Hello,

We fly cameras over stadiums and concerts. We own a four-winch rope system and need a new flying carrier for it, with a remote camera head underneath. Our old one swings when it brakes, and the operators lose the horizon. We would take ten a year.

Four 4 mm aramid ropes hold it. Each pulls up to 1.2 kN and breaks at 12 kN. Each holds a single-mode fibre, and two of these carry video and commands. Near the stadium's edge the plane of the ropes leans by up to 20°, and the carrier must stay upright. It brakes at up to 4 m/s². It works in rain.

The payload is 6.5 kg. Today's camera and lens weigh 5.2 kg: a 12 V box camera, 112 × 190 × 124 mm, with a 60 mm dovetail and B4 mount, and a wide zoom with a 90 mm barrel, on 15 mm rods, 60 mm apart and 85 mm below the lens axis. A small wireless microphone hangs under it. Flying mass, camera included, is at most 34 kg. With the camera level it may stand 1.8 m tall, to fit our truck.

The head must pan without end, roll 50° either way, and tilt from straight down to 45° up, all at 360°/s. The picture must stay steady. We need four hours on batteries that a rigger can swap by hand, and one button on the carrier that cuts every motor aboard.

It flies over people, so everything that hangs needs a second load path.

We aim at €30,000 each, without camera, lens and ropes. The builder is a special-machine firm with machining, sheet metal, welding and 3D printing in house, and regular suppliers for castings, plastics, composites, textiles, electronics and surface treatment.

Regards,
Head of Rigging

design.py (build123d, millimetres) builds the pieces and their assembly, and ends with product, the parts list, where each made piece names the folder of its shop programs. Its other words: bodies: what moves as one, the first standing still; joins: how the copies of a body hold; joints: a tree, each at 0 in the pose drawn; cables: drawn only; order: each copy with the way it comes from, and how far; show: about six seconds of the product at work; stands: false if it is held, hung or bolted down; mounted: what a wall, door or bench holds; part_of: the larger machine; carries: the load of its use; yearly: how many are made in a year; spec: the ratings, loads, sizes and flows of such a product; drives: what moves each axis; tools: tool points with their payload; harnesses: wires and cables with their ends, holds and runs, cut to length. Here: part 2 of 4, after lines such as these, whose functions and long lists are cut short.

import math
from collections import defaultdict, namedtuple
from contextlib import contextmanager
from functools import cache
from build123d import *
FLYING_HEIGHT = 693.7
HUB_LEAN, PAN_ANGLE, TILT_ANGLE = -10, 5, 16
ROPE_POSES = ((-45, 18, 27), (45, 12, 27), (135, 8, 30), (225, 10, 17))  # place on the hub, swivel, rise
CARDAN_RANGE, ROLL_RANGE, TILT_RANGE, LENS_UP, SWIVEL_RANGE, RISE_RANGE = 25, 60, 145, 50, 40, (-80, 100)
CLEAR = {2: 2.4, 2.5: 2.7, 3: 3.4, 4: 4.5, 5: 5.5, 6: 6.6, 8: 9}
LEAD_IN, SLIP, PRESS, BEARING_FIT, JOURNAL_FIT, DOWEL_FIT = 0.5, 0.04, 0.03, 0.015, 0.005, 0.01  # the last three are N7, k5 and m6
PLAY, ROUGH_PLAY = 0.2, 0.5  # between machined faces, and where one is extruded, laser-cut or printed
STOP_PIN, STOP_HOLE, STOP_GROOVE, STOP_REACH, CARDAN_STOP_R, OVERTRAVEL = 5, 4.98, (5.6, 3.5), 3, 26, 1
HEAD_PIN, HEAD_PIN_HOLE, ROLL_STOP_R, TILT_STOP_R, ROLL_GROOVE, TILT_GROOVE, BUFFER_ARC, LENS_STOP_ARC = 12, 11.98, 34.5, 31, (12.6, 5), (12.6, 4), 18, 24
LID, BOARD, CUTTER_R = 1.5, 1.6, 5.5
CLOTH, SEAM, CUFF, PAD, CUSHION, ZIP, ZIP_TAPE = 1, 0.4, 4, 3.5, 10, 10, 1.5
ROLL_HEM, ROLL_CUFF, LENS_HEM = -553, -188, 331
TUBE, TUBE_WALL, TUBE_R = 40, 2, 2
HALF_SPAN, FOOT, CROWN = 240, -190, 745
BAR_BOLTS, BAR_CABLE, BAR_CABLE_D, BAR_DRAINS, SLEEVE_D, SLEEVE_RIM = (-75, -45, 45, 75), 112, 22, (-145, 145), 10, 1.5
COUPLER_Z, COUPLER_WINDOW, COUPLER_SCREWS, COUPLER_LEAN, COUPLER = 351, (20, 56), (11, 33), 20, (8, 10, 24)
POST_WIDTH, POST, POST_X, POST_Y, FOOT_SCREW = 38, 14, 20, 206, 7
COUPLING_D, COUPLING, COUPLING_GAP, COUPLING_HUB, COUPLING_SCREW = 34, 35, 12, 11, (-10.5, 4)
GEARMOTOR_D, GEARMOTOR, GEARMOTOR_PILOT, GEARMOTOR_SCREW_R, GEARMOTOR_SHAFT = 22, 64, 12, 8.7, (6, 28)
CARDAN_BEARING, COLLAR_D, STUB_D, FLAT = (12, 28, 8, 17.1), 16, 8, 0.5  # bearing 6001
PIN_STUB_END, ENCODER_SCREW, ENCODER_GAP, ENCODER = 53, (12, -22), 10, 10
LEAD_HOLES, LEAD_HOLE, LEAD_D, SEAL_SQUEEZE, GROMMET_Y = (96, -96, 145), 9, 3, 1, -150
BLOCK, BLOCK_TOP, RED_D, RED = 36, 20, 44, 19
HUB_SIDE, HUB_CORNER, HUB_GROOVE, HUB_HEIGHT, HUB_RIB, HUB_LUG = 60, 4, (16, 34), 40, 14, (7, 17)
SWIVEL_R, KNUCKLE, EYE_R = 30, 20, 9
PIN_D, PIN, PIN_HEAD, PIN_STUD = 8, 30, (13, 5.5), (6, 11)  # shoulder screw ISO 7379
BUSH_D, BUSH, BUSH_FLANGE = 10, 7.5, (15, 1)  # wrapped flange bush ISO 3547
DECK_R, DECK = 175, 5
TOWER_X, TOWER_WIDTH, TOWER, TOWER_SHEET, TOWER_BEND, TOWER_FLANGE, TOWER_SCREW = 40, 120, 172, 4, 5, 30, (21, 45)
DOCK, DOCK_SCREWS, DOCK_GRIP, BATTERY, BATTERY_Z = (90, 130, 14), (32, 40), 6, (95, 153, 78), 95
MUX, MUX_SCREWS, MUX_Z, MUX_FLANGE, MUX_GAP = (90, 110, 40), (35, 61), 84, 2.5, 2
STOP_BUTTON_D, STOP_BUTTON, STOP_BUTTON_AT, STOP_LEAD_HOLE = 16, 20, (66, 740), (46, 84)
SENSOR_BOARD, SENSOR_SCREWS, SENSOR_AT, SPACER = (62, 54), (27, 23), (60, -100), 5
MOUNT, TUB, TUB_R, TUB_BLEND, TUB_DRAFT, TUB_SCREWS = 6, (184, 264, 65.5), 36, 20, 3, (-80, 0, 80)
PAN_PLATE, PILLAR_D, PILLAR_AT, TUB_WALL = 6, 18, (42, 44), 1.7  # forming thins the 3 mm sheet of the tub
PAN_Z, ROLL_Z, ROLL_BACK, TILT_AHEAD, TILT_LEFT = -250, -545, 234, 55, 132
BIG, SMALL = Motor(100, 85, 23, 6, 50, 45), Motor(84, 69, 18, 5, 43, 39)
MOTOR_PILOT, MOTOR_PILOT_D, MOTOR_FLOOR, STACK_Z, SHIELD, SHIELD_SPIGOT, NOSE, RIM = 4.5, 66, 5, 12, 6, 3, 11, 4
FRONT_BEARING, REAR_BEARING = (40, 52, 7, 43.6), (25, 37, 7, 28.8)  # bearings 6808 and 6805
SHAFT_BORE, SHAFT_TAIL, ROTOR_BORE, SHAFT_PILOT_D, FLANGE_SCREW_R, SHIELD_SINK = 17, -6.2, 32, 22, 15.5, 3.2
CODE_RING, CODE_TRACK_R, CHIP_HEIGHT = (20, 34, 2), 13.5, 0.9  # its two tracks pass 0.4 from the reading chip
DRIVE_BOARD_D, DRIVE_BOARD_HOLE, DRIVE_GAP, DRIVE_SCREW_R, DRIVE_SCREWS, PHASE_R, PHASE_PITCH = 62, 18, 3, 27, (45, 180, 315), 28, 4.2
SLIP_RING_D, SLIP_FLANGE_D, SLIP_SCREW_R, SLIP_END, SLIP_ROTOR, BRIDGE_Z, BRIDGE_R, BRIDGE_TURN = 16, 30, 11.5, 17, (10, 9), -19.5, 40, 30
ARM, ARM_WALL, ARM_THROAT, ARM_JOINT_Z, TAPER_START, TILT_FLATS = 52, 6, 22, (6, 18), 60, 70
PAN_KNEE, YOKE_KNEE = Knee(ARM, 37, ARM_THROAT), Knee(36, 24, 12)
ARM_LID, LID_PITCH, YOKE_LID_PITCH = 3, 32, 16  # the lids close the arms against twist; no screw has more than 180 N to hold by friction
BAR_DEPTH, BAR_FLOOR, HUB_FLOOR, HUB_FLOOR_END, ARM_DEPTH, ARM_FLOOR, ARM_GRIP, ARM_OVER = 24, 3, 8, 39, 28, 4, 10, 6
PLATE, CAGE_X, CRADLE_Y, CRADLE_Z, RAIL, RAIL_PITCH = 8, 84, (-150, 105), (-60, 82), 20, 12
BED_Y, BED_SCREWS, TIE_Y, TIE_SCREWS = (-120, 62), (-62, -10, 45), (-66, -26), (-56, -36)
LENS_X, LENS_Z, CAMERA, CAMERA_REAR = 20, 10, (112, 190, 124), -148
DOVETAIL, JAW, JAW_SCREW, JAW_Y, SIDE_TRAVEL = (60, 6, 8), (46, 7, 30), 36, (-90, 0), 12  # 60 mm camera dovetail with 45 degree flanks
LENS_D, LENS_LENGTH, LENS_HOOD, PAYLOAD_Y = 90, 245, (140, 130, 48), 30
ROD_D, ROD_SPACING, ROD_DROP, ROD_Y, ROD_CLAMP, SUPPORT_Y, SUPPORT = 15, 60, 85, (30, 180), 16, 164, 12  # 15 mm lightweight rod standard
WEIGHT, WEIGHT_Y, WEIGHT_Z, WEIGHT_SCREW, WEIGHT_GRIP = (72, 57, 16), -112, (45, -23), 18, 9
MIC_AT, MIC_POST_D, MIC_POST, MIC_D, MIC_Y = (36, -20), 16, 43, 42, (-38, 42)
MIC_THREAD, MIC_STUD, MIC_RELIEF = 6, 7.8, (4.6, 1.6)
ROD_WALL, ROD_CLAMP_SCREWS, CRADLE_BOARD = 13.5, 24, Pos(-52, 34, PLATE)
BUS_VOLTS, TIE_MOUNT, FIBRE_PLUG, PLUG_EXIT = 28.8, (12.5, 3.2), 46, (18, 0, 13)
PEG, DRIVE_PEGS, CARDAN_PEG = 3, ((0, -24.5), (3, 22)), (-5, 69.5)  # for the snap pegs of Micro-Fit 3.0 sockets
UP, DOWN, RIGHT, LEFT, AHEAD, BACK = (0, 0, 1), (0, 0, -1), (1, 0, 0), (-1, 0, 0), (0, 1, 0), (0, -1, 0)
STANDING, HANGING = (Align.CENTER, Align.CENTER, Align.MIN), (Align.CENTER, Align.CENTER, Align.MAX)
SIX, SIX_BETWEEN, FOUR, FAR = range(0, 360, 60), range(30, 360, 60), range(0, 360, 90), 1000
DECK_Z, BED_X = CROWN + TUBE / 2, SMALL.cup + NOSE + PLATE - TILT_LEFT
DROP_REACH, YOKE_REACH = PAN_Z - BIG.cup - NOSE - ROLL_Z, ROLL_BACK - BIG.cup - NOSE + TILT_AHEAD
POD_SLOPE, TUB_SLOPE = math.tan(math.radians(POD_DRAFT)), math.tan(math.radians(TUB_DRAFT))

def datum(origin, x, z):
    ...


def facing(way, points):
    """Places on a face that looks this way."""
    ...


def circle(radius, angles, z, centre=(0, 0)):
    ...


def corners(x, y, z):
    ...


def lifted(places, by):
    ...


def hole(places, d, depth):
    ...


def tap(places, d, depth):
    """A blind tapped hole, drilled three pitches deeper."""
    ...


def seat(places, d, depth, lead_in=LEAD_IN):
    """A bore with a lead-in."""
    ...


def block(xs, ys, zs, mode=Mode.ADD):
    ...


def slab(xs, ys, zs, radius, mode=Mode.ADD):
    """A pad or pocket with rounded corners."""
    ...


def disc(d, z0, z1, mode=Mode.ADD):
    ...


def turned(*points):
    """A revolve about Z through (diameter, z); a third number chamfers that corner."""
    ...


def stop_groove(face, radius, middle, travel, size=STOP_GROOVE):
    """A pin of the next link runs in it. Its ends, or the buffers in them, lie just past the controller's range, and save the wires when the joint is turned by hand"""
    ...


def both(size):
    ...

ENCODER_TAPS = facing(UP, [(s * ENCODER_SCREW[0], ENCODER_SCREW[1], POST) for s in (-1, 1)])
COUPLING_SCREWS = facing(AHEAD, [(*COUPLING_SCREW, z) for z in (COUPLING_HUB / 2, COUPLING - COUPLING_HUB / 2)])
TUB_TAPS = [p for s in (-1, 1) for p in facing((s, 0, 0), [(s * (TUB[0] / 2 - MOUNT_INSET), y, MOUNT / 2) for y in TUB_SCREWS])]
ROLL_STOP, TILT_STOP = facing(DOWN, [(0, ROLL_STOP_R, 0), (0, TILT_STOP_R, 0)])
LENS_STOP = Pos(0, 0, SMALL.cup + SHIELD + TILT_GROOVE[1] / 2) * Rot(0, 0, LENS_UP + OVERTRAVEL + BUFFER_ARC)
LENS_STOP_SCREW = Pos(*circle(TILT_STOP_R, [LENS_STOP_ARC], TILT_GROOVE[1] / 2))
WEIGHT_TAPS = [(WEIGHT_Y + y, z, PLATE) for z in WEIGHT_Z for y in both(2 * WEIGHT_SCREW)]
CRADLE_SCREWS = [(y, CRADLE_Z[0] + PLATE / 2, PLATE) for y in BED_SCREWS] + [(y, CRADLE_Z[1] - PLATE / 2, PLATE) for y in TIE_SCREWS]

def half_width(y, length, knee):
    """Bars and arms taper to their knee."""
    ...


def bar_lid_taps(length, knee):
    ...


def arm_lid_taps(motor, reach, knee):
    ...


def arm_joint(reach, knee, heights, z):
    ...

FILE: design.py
def make_pan_plate():
    """It hangs on four pillars, and the pan motor hangs on it."""
    with BuildPart() as part:
        slab(*(both(2 * at + PILLAR_D + 2) for at in PILLAR_AT), (0, PAN_PLATE), PILLAR_D / 2 + 1)
        seat(facing(DOWN, [(0, 0, 0)]), MOTOR_PILOT_D, PAN_PLATE)
        hole(corners(*PILLAR_AT, PAN_PLATE), CLEAR[6], PAN_PLATE)
        hole(circle(BIG.od / 2 - RIM, SIX, PAN_PLATE), CLEAR[3], PAN_PLATE)
        hole(circle(BRIDGE_R, (-BRIDGE_TURN, 180 - BRIDGE_TURN), PAN_PLATE), 3, PAN_PLATE)
    return part.part


def tub_form(inset, skirt):
    """A drafted tray whose rim lies `skirt` above the mount plate's top."""
    less = inset - TUB_SLOPE * skirt
    with BuildPart(mode=Mode.PRIVATE) as form:
        with BuildSketch(Plane.XY.offset(MOUNT + skirt).reverse()):
            RectangleRounded(TUB[0] - 2 * less, TUB[1] - 2 * less, TUB_R - less)
        extrude(amount=MOUNT + skirt + TUB[2] - inset, taper=TUB_DRAFT)
        fillet(edges().group_by(Axis.Z)[0], TUB_BLEND - inset)
    return form.part


def make_head_tub():
    """A cover for the pan drive board and the slip ring; it carries no load."""
    outside, inside = tub_form(0, -ROUGH_PLAY), tub_form(TUB_WALL, 1)
    with BuildPart() as part:
        add(outside)
        add(inside, mode=Mode.SUBTRACT)
        disc(BIG.od + 2, -TUB[2], 0, Mode.SUBTRACT)
        hole(lifted(TUB_TAPS, 4), CLEAR[3], 5)
    return part.part


def make_slip_ring_bridge():
    """In the pan motor's coordinates: it spans the drive board, and holds the slip ring's stator."""
    with BuildPart() as part:
        with BuildSketch(Plane.XY.offset(BRIDGE_Z)):
            SlotCenterToCenter(2 * BRIDGE_R, 10)
            Circle(SLIP_FLANGE_D / 2)
        extrude(amount=4.5)
        with Locations(*circle(BRIDGE_R, (0, 180), BRIDGE_Z)):
            Cylinder(5, -PAN_PLATE - BRIDGE_Z, align=STANDING)
        hole(circle(BRIDGE_R, (0, 180), 0), CLEAR[3], -BRIDGE_Z)
        hole(circle(SLIP_SCREW_R, (0, 180), 0), 1.7, -BRIDGE_Z)
        disc(SLIP_RING_D + 0.3, BRIDGE_Z, 0, Mode.SUBTRACT)
    return part.part


# ---- Direct-drive cartridges: z = 0 is the face that is bolted down, and the shaft comes out toward +z

def motor_housing(m):
    lip, stop = CODE_RING[1] + 1, MOTOR_FLOOR - REAR_BEARING[2]
    pilot, bore = MOTOR_PILOT_D - SLIP, m.stator + 0.06  # the stator is bonded in
    with BuildPart() as part:
        turned((lip, -MOTOR_PILOT), (pilot, -MOTOR_PILOT, LEAD_IN), (pilot, 0), (m.od, 0, LEAD_IN), (m.od, m.cup, LEAD_IN), (bore, m.cup, LEAD_IN), (bore, STACK_Z), (m.stator - 3, STACK_Z),
               (m.stator - 3, MOTOR_FLOOR), (REAR_BEARING[1] - BEARING_FIT, MOTOR_FLOOR, LEAD_IN), (REAR_BEARING[1] - BEARING_FIT, stop), (lip, stop))
        tap(facing(DOWN, circle(m.od / 2 - RIM, SIX, 0)), 3, 9)
        tap(circle(m.od / 2 - RIM, SIX_BETWEEN, m.cup), 3, 9)
        tap(facing(DOWN, circle(DRIVE_SCREW_R, DRIVE_SCREWS, -MOTOR_PILOT)), 2.5, 6.5)
        hole([(PHASE_R, k * PHASE_PITCH, MOTOR_FLOOR) for k in (-1, 0, 1)], 3.2, MOTOR_FLOOR + MOTOR_PILOT)
    return part.part


def motor_shield(m, travel, stop_radius, groove, raised=0, stop_screw=None):
    back, front, lip = m.cup - SHIELD_SPIGOT, m.cup + SHIELD + raised, m.cup + SHIELD - 1
    d, od, wide, _ = FRONT_BEARING
    with BuildPart() as part:
        turned((od + SLIP, back, LEAD_IN), (m.stator, back, LEAD_IN), (m.stator, m.cup), (m.od, m.cup, LEAD_IN), (m.od, front, LEAD_IN),
               (d + 0.6, front), (d + 0.6, lip), (od - 4, lip), (od - 4, back + wide), (od + SLIP, back + wide))  # the narrow gap at the shaft is its seal
        screws = circle(m.od / 2 - RIM, SIX_BETWEEN, front)
        hole(screws, CLEAR[3], SHIELD + raised)
        hole(screws, 5.9, SHIELD_SINK + raised)
        stop_groove(Plane.XY.offset(front), stop_radius, 0, travel + BUFFER_ARC, groove)
        if stop_screw:
            hole([stop_screw], 4, front - back)
    return part.part


def motor_shaft(m):
    shoulder, end, rotor = m.cup - SHIELD_SPIGOT, m.cup + NOSE, STACK_Z + m.stack
    d, _, wide, _ = FRONT_BEARING
    spigot, ring_seat = CODE_RING[0] - SLIP, SHAFT_TAIL + CODE_RING[2]
    with BuildPart() as part:
        turned((SHAFT_BORE, SHAFT_TAIL, LEAD_IN), (spigot, SHAFT_TAIL, 0.3), (spigot, ring_seat), (REAR_BEARING[0] - 0.03, ring_seat, LEAD_IN),
               (REAR_BEARING[0] - 0.03, MOTOR_FLOOR + 1), (28, MOTOR_FLOOR + 1), (28, 8), (ROTOR_BORE - SLIP, 8, LEAD_IN), (ROTOR_BORE - SLIP, rotor),
               (38, rotor), (38, shoulder - 2), (43, shoulder - 2), (43, shoulder), (d + JOURNAL_FIT, shoulder), (d + JOURNAL_FIT, shoulder + wide), (d - 0.1, shoulder + wide + LEAD_IN), (d - 0.1, end, LEAD_IN),
               (SHAFT_PILOT_D - SLIP, end), (SHAFT_PILOT_D - SLIP, end + 3, LEAD_IN), (SHAFT_BORE, end + 3, 1))
        tap(circle(FLANGE_SCREW_R, SIX, end), 4, 10)
        hole(circle(FLANGE_SCREW_R, (30,), end), 3, 7)
    return part.part


def make_big_housing():
    return motor_housing(BIG)


def make_small_housing():
    return motor_housing(SMALL)


def make_big_shield():
    """Roll and pan share it; the pan bar has no stop pin, and turns without end."""
    return motor_shield(BIG, ROLL_RANGE, ROLL_STOP_R, ROLL_GROOVE)


def make_small_shield():
    """Its face is raised, so that the groove passes over the bearing and the screws' heads."""
    return motor_shield(SMALL, TILT_RANGE, TILT_STOP_R, TILT_GROOVE, TILT_GROOVE[1], LENS_STOP * LENS_STOP_SCREW)


def groove_filler(radius, arc, wide, deep, cradled):
    """A length of the stop groove, round behind and hollow in front. cradled: the diameter that lies in the hollow."""
    with BuildSketch(mode=Mode.PRIVATE) as outline:
        with BuildLine(mode=Mode.PRIVATE):
            path = CenterArc((0, 0), radius, 0, arc)
        SlotArc(path, wide)
        with Locations((radius, 0)):
            Circle(cradled / 2, mode=Mode.SUBTRACT)
        with Locations((radius, HEAD_PIN / 3)):
            Rectangle(2 * wide, 2 * wide, align=(Align.CENTER, Align.MAX), mode=Mode.SUBTRACT)
    extrude(outline.sketch, deep / 2, both=True)


def make_lens_stop():
    """Screwed into the groove behind a buffer, it stops the tilt before a long lens meets the head base. For a short lens it is taken out, and the buffer goes to the groove's end"""
    wide, deep = TILT_GROOVE
    with BuildPart() as part:
        groove_filler(TILT_STOP_R, LENS_STOP_ARC, wide - PLAY, deep, wide + PLAY)
        with Locations(LENS_STOP_SCREW):
            CounterSinkHole(CLEAR[4] / 2, 4.5, counter_sink_angle=90)
    return part.part


def stop_buffer(radius, groove):
    """Polyurethane, 60 Shore D, pressed into the end of a stop groove. It takes the pin's blow if the axis coasts from full speed, or falls with the lens off"""
    wide, deep = groove
    with BuildPart() as part:
        groove_filler(radius, BUFFER_ARC, wide + PLAY, deep, HEAD_PIN)
    return part.part


def make_roll_buffer():
    return stop_buffer(ROLL_STOP_R, ROLL_GROOVE)


def make_tilt_buffer():
    return stop_buffer(TILT_STOP_R, TILT_GROOVE)


def make_big_shaft():
    return motor_shaft(BIG)


def make_small_shaft():
    return motor_shaft(SMALL)


def make_drive_board():
    with BuildPart() as part:
        disc(DRIVE_BOARD_D, 0, BOARD)
        disc(DRIVE_BOARD_HOLE, 0, BOARD, Mode.SUBTRACT)
        hole(circle(DRIVE_SCREW_R, DRIVE_SCREWS, BOARD), CLEAR[2.5], BOARD)
        hole([(x, y, BOARD) for x, y in DRIVE_PEGS], PEG, BOARD)
    return part.part


# ---- Arms: a bar is bolted to a shaft, and an arm on the bar's end carries the next motor. Both are hollow, and run along +Y.

def shaft_holes(z):
    seat(facing(DOWN, [(0, 0, 0)]), SHAFT_PILOT_D, z)
    hole(circle(FLANGE_SCREW_R, SIX, z), CLEAR[4], z)
    hole(circle(FLANGE_SCREW_R, (30,), z), 3.1, z)


def limb_corners(first, last, length, knee, inset=0):
    side = [(half_width(y, length, knee) - inset, y) for y in (first, TAPER_START, last)]
    return side + [(-x, y) for x, y in side[::-1]]


def limb_channel(first, last, zs, length, knee):
    with BuildSketch(Plane.XY.offset(zs[0]), mode=Mode.PRIVATE) as outline:
        Polygon(*limb_corners(first, last, length, knee, ARM_WALL), align=None)
        rows = outline.vertices().group_by(Axis.Y)
        fillet(rows[0] + rows[-1], CUTTER_R)
    extrude(outline.sketch, zs[1] - zs[0], mode=Mode.SUBTRACT)


def bar_outline(length, knee, z0, z1):
    with BuildSketch(Plane.XY.offset(z0), mode=Mode.PRIVATE) as outline:
        Circle(ARM / 2)
        Polygon(*limb_corners(0, length, length, knee), align=None)
    extrude(outline.sketch, z1 - z0)


def hollow_bar(length, knee, stopped=False):
    inside = ARM - 2 * ARM_WALL
    with BuildPart() as part:
        bar_outline(length, knee, 0, BAR_DEPTH)
        disc(inside, HUB_FLOOR, BAR_DEPTH, Mode.SUBTRACT)
        block(both(inside), (0, ARM), (HUB_FLOOR, BAR_DEPTH), Mode.SUBTRACT)
        limb_channel(ROLL_STOP_R + HEAD_PIN if stopped else HUB_FLOOR_END, length - 20, (BAR_FLOOR, BAR_DEPTH), length, knee)
        block(both(knee.throat), (ARM, length), (BAR_FLOOR, BAR_DEPTH), Mode.SUBTRACT)
        shaft_holes(HUB_FLOOR)
        if stopped:
            seat([ROLL_STOP], HEAD_PIN_HOLE, HUB_FLOOR)
        tap(bar_lid_taps(length, knee), 3, 6)
        tap(facing(AHEAD, [(x, length, z) for x in both(knee.screws) for z in ARM_JOINT_Z]), 5, 12)
        hole(facing(AHEAD, [(x, length, BAR_DEPTH / 2) for x in both(knee.screws)]), 3, 7)
    return part.part


def bar_lid(length, knee):
    with BuildPart() as part:
        bar_outline(length - 0.5, knee, 0, ARM_LID)
        hole(lifted(bar_lid_taps(length, knee), ARM_LID - BAR_DEPTH), 3.2, ARM_LID)
    return part.part


def arm_outline(m, reach, knee, z0, z1):
    length = reach + ARM_OVER
    with BuildSketch(Plane.XY.offset(z0), mode=Mode.PRIVATE) as outline:
        Circle(m.od / 2)
        Polygon(*limb_corners(0, length, length, knee), align=None)
        fillet([v for v in outline.vertices() if 1 < v.Y < m.od / 2], 20)
        fillet(outline.vertices().group_by(Axis.Y)[-1], 5)
    extrude(outline.sketch, z1 - z0)


def tilt_flats(zs):
    """Behind its screws the tilt motor's boss is flattened above and below, so that the sleeve runs straight over it."""
    for s in (-1, 1):
        block((s * TILT_FLATS / 2, s * SMALL.od), both(SMALL.od), zs, Mode.SUBTRACT)


def hollow_arm(m, reach, knee):
    channel = (-ARM_DEPTH, -ARM_FLOOR)
    with BuildPart() as part:
        arm_outline(m, reach, knee, -ARM_DEPTH, 0)
        if m is SMALL:
            tilt_flats((-ARM_DEPTH, -ARM_GRIP))
        seat([(0, 0, 0)], MOTOR_PILOT_D, ARM_DEPTH)
        block(both(ARM_THROAT), (0, m.od), channel, Mode.SUBTRACT)
        limb_channel(m.od / 2 + 4, reach - BAR_DEPTH - 4, channel, reach + ARM_OVER, knee)
        slab(both(knee.throat), (m.od, reach - 1), channel, CUTTER_R, Mode.SUBTRACT)
        slab(both(knee.throat), (reach - BAR_DEPTH, reach - 1), (-ARM_FLOOR, 0), CUTTER_R, Mode.SUBTRACT)
        for screws, d, head in ((facing(DOWN, circle(m.od / 2 - RIM, SIX, -ARM_DEPTH)), 3, 5.9), (arm_joint(reach, knee, ARM_JOINT_Z, -ARM_DEPTH), 5, 9)):
            hole(screws, CLEAR[d], ARM_DEPTH)
            hole(screws, head, ARM_DEPTH - ARM_GRIP)
        hole(arm_joint(reach, knee, [BAR_DEPTH / 2], -6), 3.1, 6)
        tap(arm_lid_taps(m, reach, knee), 3, 6)
    return part.part


def arm_lid(m, reach, knee):
    with BuildPart() as part:
        arm_outline(m, reach, knee, 0, ARM_LID)
        if m is SMALL:
            tilt_flats((0, ARM_LID))
        hole(lifted(arm_lid_taps(m, reach, knee), -ARM_DEPTH), 3.2, ARM_LID)
    return part.part


def make_pan_bar():
    return hollow_bar(ROLL_BACK, PAN_KNEE)


def make_pan_bar_lid():
    return bar_lid(ROLL_BACK, PAN_KNEE)


def make_yoke_bar():
    return hollow_bar(TILT_LEFT, YOKE_KNEE, stopped=True)


def make_yoke_bar_lid():
    return bar_lid(TILT_LEFT, YOKE_KNEE)


def make_drop_arm():
    return hollow_arm(BIG, DROP_REACH, PAN_KNEE)


def make_drop_arm_lid():
    return arm_lid(BIG, DROP_REACH, PAN_KNEE)


def make_yoke_arm():
    return hollow_arm(SMALL, YOKE_REACH, YOKE_KNEE)


def make_yoke_arm_lid():
    return arm_lid(SMALL, YOKE_REACH, YOKE_KNEE)


# ---- Cradle. The two upright plates are drawn flat: X along the lens, Y up.

def make_side_plate():
    with BuildPart() as part:
        slab(CRADLE_Y, CRADLE_Z, (0, PLATE), 14)
        for ys, zs in (((-136, -84), (-12, 34)), ((-72, -32), (-42, 62)), ((-20, 90), (TILT_STOP_R + HEAD_PIN, 66))):
            slab(ys, zs, (0, PLATE), 8, Mode.SUBTRACT)
        shaft_holes(PLATE)
        seat([TILT_STOP], HEAD_PIN_HOLE, PLATE)
        hole(circle(TILT_STOP_R, [240], PLATE), 20, PLATE)  # the lens stop and the buffers pass through it
        hole(CRADLE_SCREWS, CLEAR[4], PLATE)
        hole(WEIGHT_TAPS, 5, PLATE)
        hole([CRADLE_BOARD * Pos(p) for p in corners(*SENSOR_SCREWS, 0)], 3, PLATE)
    return part.part


def make_cage_plate():
    """Two perforated rails on a back that carries the counterweights."""
    front, (low, high) = CRADLE_Y[1], CRADLE_Z
    with BuildPart() as part:
        slab(CRADLE_Y, CRADLE_Z, (0, PLATE), 9)
        slab((-62, front + RAIL), (low + RAIL, high - RAIL), (0, PLATE), 8, Mode.SUBTRACT)
        slab((-136, -84), (-12, 34), (0, PLATE), 8, Mode.SUBTRACT)
        hole([(y, z, PLATE) for y in range(-20, front - 10, RAIL_PITCH) for z in (low + RAIL - 6.5, high - RAIL + 6.5)], 6.5, PLATE)
        hole(CRADLE_SCREWS, CLEAR[4], PLATE)
        hole(WEIGHT_TAPS, 5, PLATE)
    return part.part


def edge_taps(ys):
    tap(facing(LEFT, [(BED_X, y, PLATE / 2) for y in ys]) + facing(RIGHT, [(CAGE_X, y, PLATE / 2) for y in ys]), 4, 10)


def make_camera_bed():
    """The screws of the jaws and the rod clamp stand in cross slots, so the camera slides sideways to balance the roll axis."""
    with BuildPart() as part:
        block((BED_X, CAGE_X), BED_Y, (0, PLATE))
        for xs in ((-58, -30), (-2, 24)):
            slab(xs, (-104, 30), (0, PLATE), 8, Mode.SUBTRACT)
        with BuildSketch():
            with Locations(*[(LENS_X + x, y) for x in both(2 * JAW_SCREW) for y in JAW_Y], *[(LENS_X + x, BED_Y[1] - ROD_CLAMP / 2) for x in both(ROD_CLAMP_SCREWS)]):
                SlotCenterToCenter(SIDE_TRAVEL, CLEAR[4])
        extrude(amount=PLATE, mode=Mode.SUBTRACT)
        hole([(*MIC_AT, PLATE)], MIC_THREAD, PLATE)
        edge_taps(BED_SCREWS)
    return part.part


def make_dovetail_jaw():
    """It stands on its heel, so its screw draws the toe onto the camera's dovetail. Loosened, it lets the camera slide to balance."""
    (foot, flank, _), (heel, high, long) = DOVETAIL, JAW
    with BuildPart() as part:
        with BuildSketch():
            Polygon((foot / 2 - 0.5, 0.5), (heel - 4, 0), (heel, 0), (heel, high), (foot / 2 - flank + 0.5, high), (foot / 2 - flank + 0.5, flank - 0.5), align=None)
        extrude(amount=long / 2, both=True)
        hole(facing(AHEAD, [(JAW_SCREW, high, 0)]), 4, high)
    return part.part


def make_top_tie():
    with BuildPart() as part:
        block((BED_X, CAGE_X), TIE_Y, (0, PLATE))
        slab((BED_X + 22, CAGE_X - 22), (TIE_Y[0] + 10, TIE_Y[1] - 10), (0, PLATE), 8, Mode.SUBTRACT)
        edge_taps(TIE_SCREWS)
    return part.part


def rod_bridge(thickness, top):
    """Its origin lies midway between the rods, which run along Z."""
    slab(both(ROD_SPACING + 24), (-ROD_WALL, top), (0, thickness), 3)
    seat([(x, 0, thickness) for x in both(ROD_SPACING)], ROD_D + 0.1, thickness)
    hole(facing(BACK, [(x, -ROD_WALL, thickness / 2) for x in both(ROD_SPACING)]), 4, ROD_WALL)


def make_rod_clamp():
    top = CRADLE_Z[0] - LENS_Z + ROD_DROP
    with BuildPart() as part:
        rod_bridge(ROD_CLAMP, top)
        tap(facing(AHEAD, [(x, top, ROD_CLAMP / 2) for x in both(ROD_CLAMP_SCREWS)]), 4, 10)
    return part.part


def make_lens_support():
    with BuildPart() as part:
        rod_bridge(SUPPORT, ROD_DROP - LENS_D / 2 + 10)
        hole([(0, ROD_DROP, SUPPORT)], LENS_D, SUPPORT)
        slab(both(64), (14, 32), (0, SUPPORT), CUTTER_R, Mode.SUBTRACT)
    return part.part


def make_rod():
    with BuildPart() as part:
        disc(ROD_D, 0, ROD_Y[1] - ROD_Y[0])
        disc(ROD_D - 4, 0, ROD_Y[1] - ROD_Y[0], Mode.SUBTRACT)
    return part.part


def make_counterweight():
    long, high, thick = WEIGHT
    screws = [(y, 0, thick) for y in both(2 * WEIGHT_SCREW)]
    with BuildPart() as part:
        slab(both(long), both(high), (0, thick), 2)
        hole(screws, CLEAR[5], thick)
        hole(screws, 9, thick - WEIGHT_GRIP)
    return part.part


def make_microphone_post():
    """A threaded stud at each end."""
    end, (neck, relief) = MIC_POST / 2, MIC_RELIEF
    half = [(MIC_POST_D, end, LEAD_IN), (neck, end), (neck, end + relief), (MIC_THREAD, end + relief), (MIC_THREAD, end + MIC_STUD, 0.7), (0, end + MIC_STUD)]
    with BuildPart() as part:
        turned(*[(d, -z, *edge) for d, z, *edge in half[::-1]], *half)
    return part.part


# ---- Rain covers: panels of coated cloth, cut flat and sewn edge to edge. Seam allowances and hems are left out
# A panel hangs in folds that run straight, so it unrolls without stretch. Its form is a tapered prism along X, Y or Z, which the cloth rounds off; where two forms meet is a seam.
# corners: counter-clockwise at the start of the span, each with how far the side after it has moved out at the end.
Form = namedtuple("Form", "along span corners")
Cover = namedtuple("Cover", "bag openings zipper")

# From the middle of the cardan
BASE_ROOF = Form("Y", (-200, 200), ((220, -420, 0), (150, -226, -2), (96, -198, -2), (56, -186, -1), (27, -163, 0), (-27, -163, 0), (-200, -300, 0)))
HALF_WALL = ((-27, -174, -30.5), (18, -172, -31), (43, -169, -20.5), (89, -133, -6), (104, -133, -14), (105, -110, -14), (104, -91, -24), (108, -71, 1), (96, 30, -5.5), (102, 95, -5), (107, 130, -14.5), (88, 140, -10), (61, 141, -25.5))
BASE_WALL = Form("Z", (-160, -290), HALF_WALL + tuple((-x, -y, flare) for x, y, flare in HALF_WALL))
BASE_FLOOR = Form("Y", (-200, 200), ((-100, -280, 0), (-60, -285, 0), (66, -285, 0), (85, -281, 0), (102, -258, 0), (150, -190, 0), (150, -60, 0), (-100, -60, 0)))
# The same, turned with the pan arm
PAN_SLEEVE = Form("Y", (-240, 50), ((-28, -341, 3), (1, -335, 2.5), (27, -338, -1), (33, -329, 8), (33, -303, -0.5), (13, -302, -1.5), (-14, -303, -2), (-30, -302, 10), (-35, -325, 6.5)))
PAN_NOSE = Form("Z", (-295, -360), ((150, -400, 0), (70, 0, -6), (26, 44, -12), (-26, 44, -6), (-70, 0, 0), (-150, -400, 0)))
DROP_SLEEVE = Form("Z", (-275, -512), ((-29, -270, 0.5), (-21, -270, 1.5), (-9, -268, -5.5), (8, -273, 1), (29, -270, 7), (35, -256, 9), (33, -229, 2.5), (16, -227, 2.5), (-15, -227, 2.5),
                                       (-32, -229, 8), (-36, -256, 7)))
DROP_CROWN = Form("Y", (-290, -215), ((160, -700, 0), (71, -349, 1.5), (33, -295, 1), (12, -283, 2), (-11, -288, 3.5), (-27, -301, 3), (-54, -345, 2.5), (-159, -700, 0)))
ROLL_HOOD = Form("Y", (-290, -187), ((54, -682, -1.5), (54, -523, -3.5), (44, -487, -12), (19, -468, -16), (-20, -469, -13.5), (-38, -483, -2), (-53, -524, -0.5), (-55, -683, 0.5)))

ROLL_APRON = Form("X", (-65, 65), ((-269, -557, -1), (-231, -800, -0.5), (-59, -600, -1), (-59, -403, 5.5), (-232, -451, 6.5), (-275, -500, -0.5), (-275, -515, -3), (-285, -537, 0)))
# From where the roll axis meets the pan axis
YOKE_SLEEVE = Form("Y", (-200, 110), ((34, -28, 2), (35, 29, 25), (-42, 46, 26.5), (-107, 29, 27), (-146, 23, 26.5), (-166, 18, 5.5), (-168, 9, 1.5), (-165, -10, -0.5), (-167, -25, 16.5),
                                      (-140, -30, 15.5), (-91, -56, 10), (-63, -28, 12.5)))
YOKE_BACK = Form("Z", (85, -80), ((-258, -147, 4), (-174, -184, 3), (-129, -194, -16), (-95, -184, 22.5), (-82, -191, -6.5), (-60, -181, -2), (-20, -182, -2), (200, -176, -0.5), (300, 400, 0),
                                  (-399, 400, 2)))
YOKE_GUSSET = Form("Z", (85, -80), ((200, -330, 0), (120, -152, 0), (10, -147, 0), (-116, -148, 0), (-129, -147, 0), (-130, -132, 0), (-127, 0, 0), (-132, 202, 0), (-200, 260, 0), (-300, -330, 0)))
YOKE_NOSE = Form("X", (-180, 50), ((-300, -200, 0), (30, -66, 0), (78, -50, 0), (104, -22, 0), (104, 22, 0), (78, 50, 0), (30, 66, 0), (-300, 200, 0)))
# In the cradle's coordinates
CAMERA_WRAP = Form("Y", (-200, 200), ((186, 5, -1), (198, 37, -27), (145, 83, -24), (133, 92, 31), (120, 89, 12), (-70, 87, 11.5), (-113, 84, -16), (-117, 59, -17.5), (-120, 3, -15), (-107, -42, -20),
                                      (-107, -51, 25), (-89, -59, 29), (0, -87, 36), (117, -69, 0.5), (128, -50, 6.5)))
CAMERA_SIDE = Form("Z", (115, -115), ((147, -303, -1.5), (138, -178, 0), (118, -147, -2), (159, -113, -25), (145, -82, -25), (94, 3, 3.5), (95, 75, 61), (111, 81, 58.5), (106, 98, 14), (82, 115, 66),
                                      (115, 159, 93), (124, 400, 0.5), (-400, 399, 0), (-400, -401, -2.5)))
REAR_FLAP = Form("Z", (105, -115), ((-316, -158, 6), (12, -172, 49.5), (53, -181, -70), (67, -173, 42.5), (85, -183, -44.5), (104, -165, 5), (118, -188, 8), (133, -165, -4.5), (323, -172, 4),
                                    (499, 502, -4), (-485, 502, 89.5)))
LENS_COLLAR = Form("Y", (195, -200), ((86, -46, 372), (107, 19, 394), (91, 37, 389.5), (31, 52, 387.5), (-45, 56, 392), (-51, 0, 392.5), (-45, -59, 398), (55, -73, 379)))
LENS_SLEEVE = Form("Y", (135, 335), ((108, -98, -14.5), (123, -8, -13.5), (118, 55, -2), (101, 72, 14), (51, 71, 15.5), (2, 76, 16), (-40, 67, 12.5), (-54, 19, 2), (-52, -50, -0.5), (-44, -95, -30),
                                     (31, -99, -31.5)))


def rails(form):
    """The cloth's line at both ends of a form. The weights keep the two parallel from point to point."""
    points, flares = [Vector(u, v) for u, v, _ in form.corners], [flare for _, _, flare in form.corners]
    sides = [(b - a).normalized() for a, b in zip(points, points[1:] + points[:1])]
    moved = [p + (sides[k - 1] * flares[k] - sides[k] * flares[k - 1]) / sides[k - 1].cross(sides[k]).Z for k, p in enumerate(points)]
    for outline, w in zip((points, moved), form.span):
        ring = [Vector({"X": (w, p.X, p.Y), "Y": (p.X, w, p.Y), "Z": (p.X, p.Y, w)}[form.along]) for p in outline]
        folds = [((ring[k - 2] + ring[k - 1]) / 2, ring[k - 1], (ring[k - 1] + p) / 2) for k, p in enumerate(ring)]
        yield [Edge.make_bezier(a, b, c, weights=[((b - a).length / (c - b).length) ** n for n in range(3)]) for a, b, c in folds]


@cache
def drape(form):
    first, last = rails(form)
    return Solid(Shell([Face(Wire(first)), Face(Wire(last)), *map(Face.make_surface_from_curves, first, last)]))


def pouch(*forms):
    """The room that these panels enclose."""
    with BuildPart() as inside:
        for k, form in enumerate(forms):
            add(drape(form), mode=Mode.INTERSECT if k else Mode.ADD)
    return inside.solid()


def room(xs, ys, zs):
    return Solid.make_box(xs[1] - xs[0], ys[1] - ys[0], zs[1] - zs[0], Plane((xs[0], ys[0], zs[0])))


def opening(d, start, way):
    return Solid.make_cylinder((d + CUFF) / 2, 50, Plane(start, z_dir=way))


@cache
def base_cover():
    """One of two equal halves. They hang over the crossbar like saddlebags, and zip together below it at both ends."""
    half, zipper = pouch(BASE_ROOF, BASE_WALL, BASE_FLOOR) & room((-ZIP / 2, FAR), both(FAR), (-FAR, 0)), room((-ZIP, ZIP / 2), both(FAR), (-FAR, FOOT))
    ridge, crossbar = room((-ZIP, 0), both(FAR), (FOOT, 0)), room(both(TUBE + CLOTH), both(FAR), [FOOT + z for z in both(TUBE + CLOTH)])
    return Cover(half, [ridge, crossbar, opening(BIG.od, (0, 0, PAN_Z), DOWN)], zipper)


@cache
def arm_cover():
    """Over pan bar, drop arm and the top of the roll motor. Its two zips meet inside the elbow."""
    bag = pouch(DROP_SLEEVE, DROP_CROWN) + pouch(PAN_SLEEVE, PAN_NOSE) + pouch(ROLL_HOOD, ROLL_APRON)
    bar = ROLL_Z + DROP_REACH - BAR_DEPTH / 2
    return Cover(bag, [room(both(FAR), both(FAR), (-FAR, ROLL_HEM)), room(both(FAR), (ROLL_CUFF, 0), (-FAR, ROLL_Z + BIG.od)), opening(FRONT_BEARING[0], (0, 0, bar), UP)], room(both(ZIP), (-ROLL_BACK, FAR), (-FAR, bar)))


@cache
def yoke_cover():
    """It tapers from the roll motor to the knee. Its zip runs along the inside, from the tilt motor to the bar's end."""
    bar = TILT_AHEAD - YOKE_REACH
    openings = [opening(SMALL.od, (-TILT_LEFT, TILT_AHEAD, 0), RIGHT), opening(FRONT_BEARING[0], (0, bar, 0), BACK), opening(HEAD_PIN, (-ROLL_STOP_R, bar, 0), BACK)]
    return Cover(pouch(YOKE_SLEEVE, YOKE_BACK, YOKE_GUSSET, YOKE_NOSE), openings, room((-TILT_LEFT, FAR), (bar + BAR_DEPTH, TILT_AHEAD), both(ZIP)))


@cache
def camera_cover():
    """It goes on from the front, and zips shut behind the tilt motor. The flap lifts for the camera's plugs and the balance jaws."""
    bag = pouch(CAMERA_WRAP, CAMERA_SIDE, REAR_FLAP, LENS_COLLAR) + pouch(LENS_SLEEVE)
    openings = [opening(SMALL.od, (BED_X - PLATE, 0, 0), LEFT), opening(MIC_POST_D, (*MIC_AT, CRADLE_Z[0]), DOWN), room(both(FAR), (LENS_HEM, FAR), both(FAR))]
    return Cover(bag, openings, room((-FAR, BED_X), (-FAR, 0), both(ZIP)))


def cloth(cover, form):
    """Where a cover lies on this form."""
    skin = drape(form).shell()
    return Shell([face for face in cover.bag.faces() if face.geom_type != GeomType.PLANE and skin.distance_to(face.position_at(0.5, 0.5)) < 0.001]) - cover.openings


def panel(cover, form, *slits):
    with BuildPart() as part:
        add(Solid.thicken(Shell((cloth(cover, form) - slits).faces()), CLOTH))
    return part.part


LENS_SEAM = room([LENS_X + x for x in both(SEAM)], (0, FAR), (-FAR, 0))  # under the lens, where collar and sleeve close on themselves
CROWN_SEAM = room(both(SEAM), (-ROLL_BACK, 0), (-FAR, 0))  # above the pan bar, where the drop sleeve closes on itself
PAN_SEAM = room((0, FAR), both(CLOTH), (-FAR, 0))  # from the zip to the pan shaft; its hook-and-loop tab is left out
YOKE_SEAM = room((0, FAR), (-FAR, 0), both(SEAM))  # from the zip's end to the roll shaft; its hook-and-loop tab is left out


def make_base_roof():
    return panel(base_cover(), BASE_ROOF)


def make_base_wall():
    return panel(base_cover(), BASE_WALL, base_cover().zipper)


def make_base_floor():
    return panel(base_cover(), BASE_FLOOR, room((-ZIP, 0), both(FAR), (-FAR, 0)))


def make_pan_sleeve():
    return panel(arm_cover(), PAN_SLEEVE, arm_cover().zipper, PAN_SEAM)


def make_pan_nose():
    return panel(arm_cover(), PAN_NOSE)


def make_drop_sleeve():
    return panel(arm_cover(), DROP_SLEEVE, arm_cover().zipper, CROWN_SEAM)


def make_drop_crown():
    return panel(arm_cover(), DROP_CROWN)


def make_roll_hood():
    return panel(arm_cover(), ROLL_HOOD)


def make_roll_apron():
    return panel(arm_cover(), ROLL_APRON)


def make_yoke_sleeve():
    return panel(yoke_cover(), YOKE_SLEEVE, YOKE_SEAM)


def make_yoke_back():
    return panel(yoke_cover(), YOKE_BACK, YOKE_SEAM)


def make_yoke_gusset():
    return panel(yoke_cover(), YOKE_GUSSET, yoke_cover().zipper)


def make_yoke_nose():
    return panel(yoke_cover(), YOKE_NOSE)


def make_camera_wrap():
    return panel(camera_cover(), CAMERA_WRAP, camera_cover().zipper)


def make_camera_side():
    return panel(camera_cover(), CAMERA_SIDE)


def make_rear_flap():
    return panel(camera_cover(), REAR_FLAP)


def make_lens_collar():
    return panel(camera_cover(), LENS_COLLAR, LENS_SEAM)


def make_lens_sleeve():
    return panel(camera_cover(), LENS_SLEEVE, LENS_SEAM)


# ---- Bought parts

CAP_HEADS = {2: (3.8, 1.5), 2.5: (4.5, 2), 3: (5.5, 2.5), 4: (7, 3), 5: (8.5, 4), 6: (10, 5), 8: (13, 6)}
BUTTON_HEADS = {3: (5.7, 1.65, 2), 4: (7.6, 2.2, 2.5), 5: (9.5, 2.75, 3), 6: (10.5, 3.3, 4)}
VIDEO_SOCKET, POWER_SOCKET, LENS_SOCKET, LENS_LEAD = (-30, -6), (-30, -34), (44, -43), (-61, -33, 125)
BNC_D, BNC, BNC_LUGS, BNC_EXIT = 9.6, 12, (11, 8), (18, 0, 20)  # IEC 61169-8, 75 ohm


def hexagon(across, z0, z1, mode=Mode.ADD):
    with BuildSketch(Plane.XY.offset(z0), mode=Mode.PRIVATE) as outline:
        RegularPolygon(across / 2, 6, major_radius=False)
    extrude(outline.sketch, z1 - z0, mode=mode)


def make_cap_screw(d, length):
    head, key = CAP_HEADS[d]
    with BuildPart() as part:
        turned((0, -length), (d, -length), (d, 0), (head, 0), (head, d, d / 10), (0, d))
        hexagon(key, 0.45 * d, d, Mode.SUBTRACT)
    return part.part


def make_button_screw(d, length):
    head, high, key = BUTTON_HEADS[d]
    with BuildPart() as part:
        turned((0, -length), (d, -length), (d, 0), (head, 0), (head, 0.2 * high), (0.8 * head, 0.65 * high), (0.48 * head, high), (0, high))
        hexagon(key, 0.4 * high, high, Mode.SUBTRACT)
    return part.part


def make_countersunk_screw():
    with BuildPart() as part:
        turned((0, -10), (4, -10), (4, -2.48), (8.96, 0), (0, 0))
        hexagon(2.5, -1.8, 0, Mode.SUBTRACT)
    return part.part


def make_set_screw(d, length):
    with BuildPart() as part:
        turned((0, -length), (d, -length, 0.5), (d, 0), (0, 0))
        hexagon(d / 2, -d / 2, 0, Mode.SUBTRACT)
    return part.part


def make_hinge_pin():
    (head, high), (stud, long), d = PIN_HEAD, PIN_STUD, PIN_D - SLIP
    with BuildPart() as part:
        turned((0, -PIN - long), (stud, -PIN - long, LEAD_IN), (stud, -PIN), (d, -PIN), (d, 0), (head, 0), (head, high, LEAD_IN), (0, high))
        hexagon(4, high - 3.3, high, Mode.SUBTRACT)
    return part.part


def make_pivot_bush():
    (flange, thick), bore = BUSH_FLANGE, PIN_D + SLIP / 2
    with BuildPart() as part:
        turned((bore, thick - BUSH), (BUSH_D + PRESS, thick - BUSH, 0.4), (BUSH_D + PRESS, 0), (flange, 0), (flange, thick), (bore, thick, LEAD_IN))
    return part.part


def make_plain_screw(d, length, head, high):
    with BuildPart() as part:
        turned((0, -length), (d, -length), (d, 0), (head, 0), (head, high, 0.5), (0, high))
    return part.part


def make_nut(d, across, high, insert=0):
    with BuildPart() as part:
        hexagon(across, 0, high)
        if insert:
            disc(0.9 * across, high, high + insert)
        disc(d, 0, high + insert, Mode.SUBTRACT)
    return part.part


def make_ring(bore, d, high):
    """A washer, spacer, bush, dowel or bearing ring."""
    with BuildPart() as part:
        turned((bore, 0), (d, 0), (d, high), (bore, high))
    return part.part


def make_inner_ring(bearing):
    return make_ring(bearing[0], bearing[3], bearing[2])


def make_outer_ring(bearing):
    return make_ring(bearing[3] + 0.1, bearing[1], bearing[2])


def make_tie_mount():
    side, high = TIE_MOUNT
    with BuildPart() as part:
        slab(both(side), both(side), (0, 1), 1)
        slab(both(7), both(7), (1, high), 1)
        block(both(3), both(7), (1, high - 1), Mode.SUBTRACT)
    return part.part


def make_grommet(bore, wall, squeeze=0.3):
    with BuildPart() as part:
        turned((bore, 1.5), (12, 1.5, 0.5), (12, 0), (LEAD_HOLE + squeeze, 0), (LEAD_HOLE + squeeze, -wall), (10.5, -wall), (LEAD_HOLE, -wall - 1.5), (bore, -wall - 1.5))
    return part.part


def make_lead_grommet():
    with BuildPart() as part:
        turned((6, 1), (11, 1), (11, 0), (LEAD_HOLE + 0.3, 0), (LEAD_HOLE + 0.3, -TUBE_WALL, 0.4), (6, -TUBE_WALL))
    return part.part


def make_bar_grommet():
    bore, lip = BAR_CABLE_D - 4, BAR_CABLE_D + 4
    with BuildPart() as part:
        turned((bore, 1.5, 0.7), (lip, 1.5, 0.5), (lip, 0), (BAR_CABLE_D + 0.5, 0), (BAR_CABLE_D + 0.5, -TUBE_WALL), (lip - 2, -TUBE_WALL), (BAR_CABLE_D, -TUBE_WALL - 1.5), (bore, -TUBE_WALL - 1.5, 0.7))
    return part.part


def make_strap(width):
    with BuildPart() as part:
        slab(both(TUBE + 2), both(TUBE + 2), both(width), TUBE_R + 1)
        slab(both(TUBE), both(TUBE), both(width), TUBE_R, Mode.SUBTRACT)
    return part.part


def make_cover_pad(thickness):
    with BuildPart() as part:
        slab(both(24), both(10), (0, thickness), 2)
    return part.part


def make_zip(cover, form):
    """It fills the slit in this panel."""
    tapes = [Shell(faces) for faces in Face.sew_faces((cloth(cover, form) & cover.zipper).faces())]
    with BuildPart() as part:
        add(Solid.thicken(min(tapes, key=lambda tape: tape.center().Y), ZIP_TAPE))
    return part.part


def make_gearmotor():
    with BuildPart() as part:
        turned((GEARMOTOR_SHAFT[0] + 0.1, -2), (GEARMOTOR_PILOT - SLIP, -2), (GEARMOTOR_PILOT - SLIP, 0), (GEARMOTOR_D, 0, 0.3), (GEARMOTOR_D, GEARMOTOR, 1), (0, GEARMOTOR), (0, 10), (GEARMOTOR_SHAFT[0] + 0.1, 10))
        hole(facing(DOWN, circle(GEARMOTOR_SCREW_R, SIX, 0)), 2.5, 5)
    return part.part


def make_gearmotor_shaft():
    d, length = GEARMOTOR_SHAFT
    with BuildPart() as part:
        turned((0, -length), (d, -length, LEAD_IN), (d, 9.9), (0, 9.9))
        block((d / 2 - FLAT, d), both(d), (-length, 14 - length), Mode.SUBTRACT)
    return part.part


def make_coupling():
    """Two slit hubs, each with a D-bore and a clamp screw; the spider between them is left undrawn."""
    with BuildPart() as part:
        turned((STUB_D, 0), (COUPLING_D, 0, 1), (COUPLING_D, COUPLING, 1), (GEARMOTOR_SHAFT[0], COUPLING), (GEARMOTOR_SHAFT[0], 19), (STUB_D, 19))
        for d, flat, hub in ((STUB_D, (4, 19), (0, COUPLING_HUB)), (GEARMOTOR_SHAFT[0], (19, COUPLING), (COUPLING - COUPLING_HUB, COUPLING))):
            block((d / 2 - FLAT + SLIP / 2, d), both(d), flat)
            block((-COUPLING_D, 0), both(1), hub, Mode.SUBTRACT)
        for z in (COUPLING_HUB, COUPLING - COUPLING_HUB - 1):
            block((-COUPLING_D, 0), both(COUPLING_D), (z, z + 1), Mode.SUBTRACT)
        hole(lifted(COUPLING_SCREWS, COUPLING_D / 2), 7.5, COUPLING_D / 2)
        hole(COUPLING_SCREWS, CLEAR[4], COUPLING_SCREW[1])
        hole(COUPLING_SCREWS, 4, COUPLING_D)
    return part.part


def make_encoder():
    with BuildPart() as part:
        disc(30, 0, ENCODER)
        slab(both(32), (-28, 0), (0, ENCODER), 3)
        disc(13.1, 0, ENCODER, Mode.SUBTRACT)
        hole(lifted(ENCODER_TAPS, ENCODER - POST), 3.2, ENCODER)
    return part.part


def make_encoder_hub():
    """A slit plastic collet."""
    with BuildPart() as part:
        turned((STUB_D - 0.08, 0), (13, 0), (13, ENCODER), (STUB_D - 0.08, ENCODER))
        block((0, 7), both(1), (0, ENCODER), Mode.SUBTRACT)
    return part.part


def make_fibre_coupler():
    with BuildPart() as part:
        Box(*COUPLER)
        block(both(5), both(5), (2, COUPLER[2] / 2), Mode.SUBTRACT)
    return part.part


def make_fibre_plug():
    with BuildPart() as part:
        block(both(5 + PRESS), both(5 + PRESS), (2, 12))
        block(both(7), both(7), (12, 22))
        turned((0, 22), (6, 22), (3, FIBRE_PLUG), (0, FIBRE_PLUG))
    return part.part


def dovetail(play, ys, mode):
    with BuildSketch(Plane.XZ.offset(-ys[1]), mode=Mode.PRIVATE) as wedge:
        Polygon((-18 - play, DOCK[2] - 5 - play), (18 + play, DOCK[2] - 5 - play), (14 + play, DOCK[2]), (-14 - play, DOCK[2]), align=None)
    extrude(wedge.sketch, ys[1] - ys[0], mode=mode)


def make_battery_dock():
    with BuildPart() as part:
        slab(both(DOCK[0]), both(DOCK[1]), (0, DOCK[2]), 6)
        dovetail(0.1, (-25, DOCK[1] / 2), Mode.SUBTRACT)
        block(both(10), (25.1, 28), (DOCK[2] - 6, DOCK[2] - 4.5))  # its latch
        hole(corners(*DOCK_SCREWS, DOCK[2]), CLEAR[4], DOCK[2])
        hole(corners(*DOCK_SCREWS, DOCK[2]), 8, DOCK[2] - DOCK_GRIP)
    return part.part


def make_battery():
    with BuildPart() as part:
        slab(both(BATTERY[0]), both(BATTERY[1]), (DOCK[2], DOCK[2] + BATTERY[2]), 8)
        chamfer(edges().group_by(Axis.Z)[-1], 5)
        dovetail(0, (-25, 25), Mode.ADD)
    return part.part


def make_multiplexer():
    with BuildPart() as part:
        slab(both(MUX[0]), both(MUX[1]), (0, MUX[2]), 3)
        slab(both(MUX[0]), both(MUX[1] + 24), (0, MUX_FLANGE), 3)
        hole(corners(*MUX_SCREWS, MUX_FLANGE), CLEAR[3], MUX_FLANGE)
    return part.part


def make_main_switch():
    with BuildPart() as part:
        block(both(19), both(12.7), (-11, 0))
        block(both(21), both(15), (0, 2))
        block(both(16), both(10), (2, 4.5))
        for x in (-3.5, 3.5):
            block((x - 0.4, x + 0.4), both(4.8), (-17.1, -11))
    return part.part


def make_stop_button():
    with BuildPart() as part:
        turned((0, -STOP_BUTTON), (14.5, -STOP_BUTTON), (14.5, -9), (STOP_BUTTON_D, -9), (STOP_BUTTON_D, 0), (22, 0), (22, 7), (16, 7), (16, 11), (30, 11), (30, 20, 3), (0, 20))
        for x in (-3.5, 3.5):
            block((x - 0.25, x + 0.25), both(2.8), (-STOP_BUTTON - 7, -STOP_BUTTON))
    return part.part


def make_stator(m):
    top, coil = STACK_Z + m.stack, m.stator - 5
    with BuildPart() as part:
        turned((m.rotor + 2, STACK_Z - m.heads), (coil, STACK_Z - m.heads, 1), (coil, STACK_Z), (m.stator, STACK_Z), (m.stator, top), (coil, top), (coil, top + m.heads, 1),
               (m.rotor + 2, top + m.heads), (m.rotor + 2, top), (m.rotor + 1, top), (m.rotor + 1, STACK_Z), (m.rotor + 2, STACK_Z))
    return part.part


def make_slip_ring():
    with BuildPart() as part:
        turned((0, BRIDGE_Z - 2), (SLIP_FLANGE_D, BRIDGE_Z - 2), (SLIP_FLANGE_D, BRIDGE_Z), (SLIP_RING_D, BRIDGE_Z), (SLIP_RING_D, SLIP_END), (SLIP_ROTOR[0] + 0.1, SLIP_END), (SLIP_ROTOR[0] + 0.1, -0.1), (0, -0.1))
        hole(circle(SLIP_SCREW_R, (0, 180), BRIDGE_Z), 2.4, 2)
    return part.part


def make_camera():
    """Its origin is the middle of its rear face; the lens axis is Z, and Y is up."""
    (wide, long, high), (foot, flank, neck) = CAMERA, DOVETAIL
    with BuildPart() as part:
        slab(both(wide), (neck - high / 2, high / 2), (0, long - 8), 6)
        with BuildSketch(Plane((0, -high / 2, 20))):
            Polygon((0, 0), (foot / 2, 0), (foot / 2 - flank, flank), (foot / 2 - flank, neck), (0, neck), align=None)
            mirror(about=Plane.YZ)
        extrude(amount=long - 30)
        disc(76, long - 8, long)
        disc(42, long - 10, long, Mode.SUBTRACT)  # B4 bayonet
        hole([(-LENS_SOCKET[0], LENS_SOCKET[1], long - 8)], 12.2, 3)  # the 12-pin lens socket
        supply = facing(DOWN, [(-POWER_SOCKET[0], POWER_SOCKET[1], 0)])
        hole(supply, 8, 8)
        hole(lifted(supply, -5.9), 8.8, 2.1)  # the plug latches here
        with Locations((-VIDEO_SOCKET[0], VIDEO_SOCKET[1], 0)):
            Cylinder(BNC_D / 2, BNC, align=HANGING)
            with Locations((0, 0, -BNC_LUGS[1])):
                Cylinder(1, BNC_LUGS[0], rotation=(0, 90, 0))
        with Locations((0, 0, 60)), GridLocations(wide, 10, 2, 7):
            Box(3, 4, 60, mode=Mode.SUBTRACT)
    return part.part


def make_lens():
    wide, high, deep = LENS_HOOD
    with BuildPart() as part:
        turned((0, -10), (42, -10), (42, 0), (66, 0), (66, 40), (78, 40), (78, 120), (LENS_D, 120, 2), (LENS_D, 195), (112, 215), (112, LENS_LENGTH), (0, LENS_LENGTH))
        slab((-92, -30), (-33, 33), (45, 180), 18)  # zoom, focus and iris servos
        for wall, mode in ((0, Mode.ADD), (3, Mode.SUBTRACT)):
            with BuildSketch(Plane.XY.offset(LENS_LENGTH - 3 + wall)):
                RectangleRounded(126 - 2 * wall, 120 - 2 * wall, 40 - wall)
            with BuildSketch(Plane.XY.offset(LENS_LENGTH + deep)):
                RectangleRounded(wide - 2 * wall, high - 2 * wall, 26 - wall)
            loft(mode=mode)
    return part.part


def make_angle_plug():
    with BuildPart() as part:
        turned((0, -8), (7.6, -8), (8.6, -6), (8, -6), (8, 0), (13, 0), (13, 20, 1), (0, 20))
        with Locations(datum((0, 0, PLUG_EXIT[2]), AHEAD, RIGHT)):
            Cylinder(4.5, PLUG_EXIT[0], align=STANDING)
    return part.part


def make_video_plug():
    """Its sleeve goes over the jack and locks on the lugs. The bayonet slots are drawn straight"""
    with BuildPart() as part:
        turned((BNC_D + SLIP, 3), (14.5, 3, 0.5), (14.5, 15, 0.5), (10, 15), (10, 25, 1), (0, 25), (0, BNC), (BNC_D + SLIP, BNC))
        block(both(15), both(2.1), (3, BNC_LUGS[1] + 1.1), Mode.SUBTRACT)
        with Locations(datum((0, 0, BNC_EXIT[2]), AHEAD, RIGHT)):
            Cylinder(3, BNC_EXIT[0], align=STANDING)
    return part.part


def make_microphone():
    """Along Z, with its mounting boss toward +Y at z = 0."""
    rear, front = (y - MIC_AT[1] for y in MIC_Y)
    with BuildPart() as part:
        disc(MIC_D, rear, front)
        fillet(edges().filter_by(GeomType.CIRCLE), 9)
        disc(19, rear - 8, rear)
        with Locations(datum((0, MIC_D / 2 + 1, 0), RIGHT, AHEAD)):
            Cylinder(8, 6, align=HANGING)
        hole(facing(AHEAD, [(0, MIC_D / 2 + 1, 0)]), MIC_THREAD, 10)
    return part.part


# ---- Assembly: each copy is placed where the fitter puts it in. Every thread without a nylon insert or patch gets medium threadlocker

PLACES, BODIES, JOINS, STEPS, TIED = defaultdict(list), defaultdict(list, hub=[]), [], [[]], {}
TIE_MOUNTS = {  # on each copy, in its own coordinates; the bundle runs along X
    "Deck-1": {name: datum((x, y, DECK), BACK, UP) for name, x, y in (("bus far", -17, 30), ("bus near", -17, -40), ("cardan far", -31, 15), ("cardan near", -31, -35))}
    | {"battery": datum((-5, 145, DECK), LEFT, UP), "deck": datum((16, 82, DECK), (-1, 2, 0), UP), "stop": datum((24, 121, DECK), (1, -1, 0), UP)},
    "Dock plate-2": {"tower": datum((TOWER_X, -52, 88), DOWN, LEFT)},
    "Counterweight-1": {"weight": datum((-6, 12, WEIGHT[2]), (-1, -1, 0), UP)},
    "Mount plate-1": {"tub": datum((-16, 70, 0), BACK, DOWN)},
    "Pan bar-1": {name: datum((0, y, BAR_FLOOR), AHEAD, UP) for name, y in (("pan hub", 70), ("pan end", 180))},
    "Drop arm-1": {name: datum((0, y, -ARM_FLOOR), BACK, DOWN) for name, y in (("drop top", 170), ("drop foot", 80))},
    "Yoke bar-1": {"yoke hub": datum((0, 80, BAR_FLOOR), AHEAD, UP)},
    "Yoke arm-1": {"yoke end": datum((0, 80, -ARM_FLOOR), BACK, DOWN)},
    "Side plate-1": {"cradle": datum((-82, 70, PLATE), LEFT, UP)},
}


def point(place, *p):
    return [round(v, 3) for v in (place * Pos(*p)).position]


def way(place, direction):
    return [round(v, 6) for v in (place * Pos(*direction)).position - place.position]


def enter(name, body, place):
    PLACES[name].append(place)
    BODIES[body].append(f"{name}-{len(PLACES[name])}")
    return BODIES[body][-1]


def fit(name, body, place, comes=UP, travel=60, joined=None, to=None):
    """One copy, which comes in along its own direction."""
    copy = enter(name, body, place)
    STEPS[-1].append({"put": [copy], "from": way(place, comes), "travel": travel})
    if joined:
        JOINS.append([copy, to, joined])
    for tie, spot in TIE_MOUNTS.get(copy, {}).items():
        TIED[tie] = fit("Tie mount", body, place * spot, travel=30, joined="glue", to=copy), place * spot
    return copy


def fit_all(name, body, base, places, travel=30):
    """Screws, nuts or spacers: those that come in the same way share a step."""
    steps, copies = defaultdict(list), []
    for p in places:
        place = base * (p if isinstance(p, Location) else Pos(p))
        copies.append(enter(name, body, place))
        steps[tuple(way(place, UP))].append(copies[-1])
    STEPS[-1] += [{"put": some, "from": list(direction), "travel": travel} for direction, some in steps.items()]
    return copies


def fit_unit(fixed, moving, place, comes=UP, travel=60, turn=0):
    """The two parts of one bought unit, each as (name, body)."""
    copies = [enter(*fixed, place), enter(*moving, place * Rot(0, 0, turn))]
    STEPS[-1].append({"put": copies, "from": way(place, comes), "travel": travel})
    return copies


@contextmanager
def bench(name, comes, travel):
    """A sub-assembly that is built aside and then brought in."""
    STEPS.append([])
    yield
    steps = STEPS.pop()
    STEPS[-1] += [{"group": name, "steps": steps}, {"put": ["@" + name], "from": list(comes), "travel": travel}]


def fit_stop_pin(length, body, mouth, holder):
    """mouth: where it enters its groove."""
    fit(f"Stop pin {STOP_PIN}x{length}", body, mouth * Pos(0, 0, STOP_REACH - length), travel=20, joined="press", to=holder)


def fit_board(name, body, face, screws, screw="Cap screw M3x12"):
    fit_all("Spacer 3x5", body, face, corners(*screws, 0))
    board = fit(name, body, face * Pos(0, 0, SPACER), travel=30)
    fit_all(screw, body, face, corners(*screws, SPACER + BOARD))
    return board


FLIP = Rot(180, 0, 0)
CARDAN = Pos(0, 0, FLYING_HEIGHT)
HUB = CARDAN * Rot(HUB_LEAN, 0, 0)
HUB_BASE = HUB * Pos(0, 0, BLOCK_TOP + RED)
SWIVELS = [HUB_BASE * Rot(0, 0, a) * Pos(SWIVEL_R, 0, sum(HUB_GROOVE) / 2) * Rot(0, 0, swivel) for a, swivel, _ in ROPE_POSES]
ANCHORS = [p * Pos(KNUCKLE, 0, 0) * Rot(90, 0, 0) * Rot(0, 0, rise) for p, (_, _, rise) in zip(SWIVELS, ROPE_POSES)]
UPRIGHTS = [CARDAN * Rot(0, 0, a) * Pos(0, -HALF_SPAN, 0) for a in (0, 180)]
KNEES = {z: [CARDAN * datum((0, s * HALF_SPAN, z), (0, -s, 0), (-s * inward, 0, 0)) for s in (-1, 1)] for z, inward in ((FOOT, 1), (CROWN, -1))}
POD = CARDAN * Pos(0, 0, DECK_Z)
POD_FLOOR = POD * Pos(0, 0, DECK)
BASE = CARDAN * Pos(0, 0, FOOT - TUBE / 2 - MOUNT)
HEAD = CARDAN * Rot(0, 0, PAN_ANGLE)
CRADLE = HEAD * Pos(0, TILT_AHEAD, ROLL_Z) * Rot(TILT_ANGLE, 0, 0)
PAN_STATOR, PAN_ROTOR = CARDAN * datum((0, 0, PAN_Z), LEFT, DOWN), HEAD * datum((0, 0, PAN_Z), RIGHT, DOWN)
ROLL_STATOR, ROLL_ROTOR = (HEAD * datum((0, -ROLL_BACK, ROLL_Z), x, AHEAD) for x in (LEFT, DOWN))
TILT_STATOR, TILT_ROTOR = HEAD * datum((-TILT_LEFT, TILT_AHEAD, ROLL_Z), UP, RIGHT), CRADLE * datum((-TILT_LEFT, 0, 0), AHEAD, RIGHT)
PAN_BAR, YOKE_BAR, SIDE_PLATE = PAN_ROTOR * Pos(0, 0, BIG.cup + NOSE), ROLL_ROTOR * Pos(0, 0, BIG.cup + NOSE), TILT_ROTOR * Pos(0, 0, SMALL.cup + NOSE)
CAGE = CRADLE * datum((CAGE_X, 0, 0), AHEAD, RIGHT)


def on_lens_axis(y, drop=0):
    return CRADLE * datum((LENS_X, y, LENS_Z - drop), LEFT, AHEAD)


LENS_MOUNT = on_lens_axis(CAMERA_REAR + CAMERA[1])
CAMERA_PLUGS = [CRADLE * datum((LENS_X + x, CAMERA_REAR, LENS_Z + z), LEFT, BACK) for x, z in (VIDEO_SOCKET, POWER_SOCKET)]
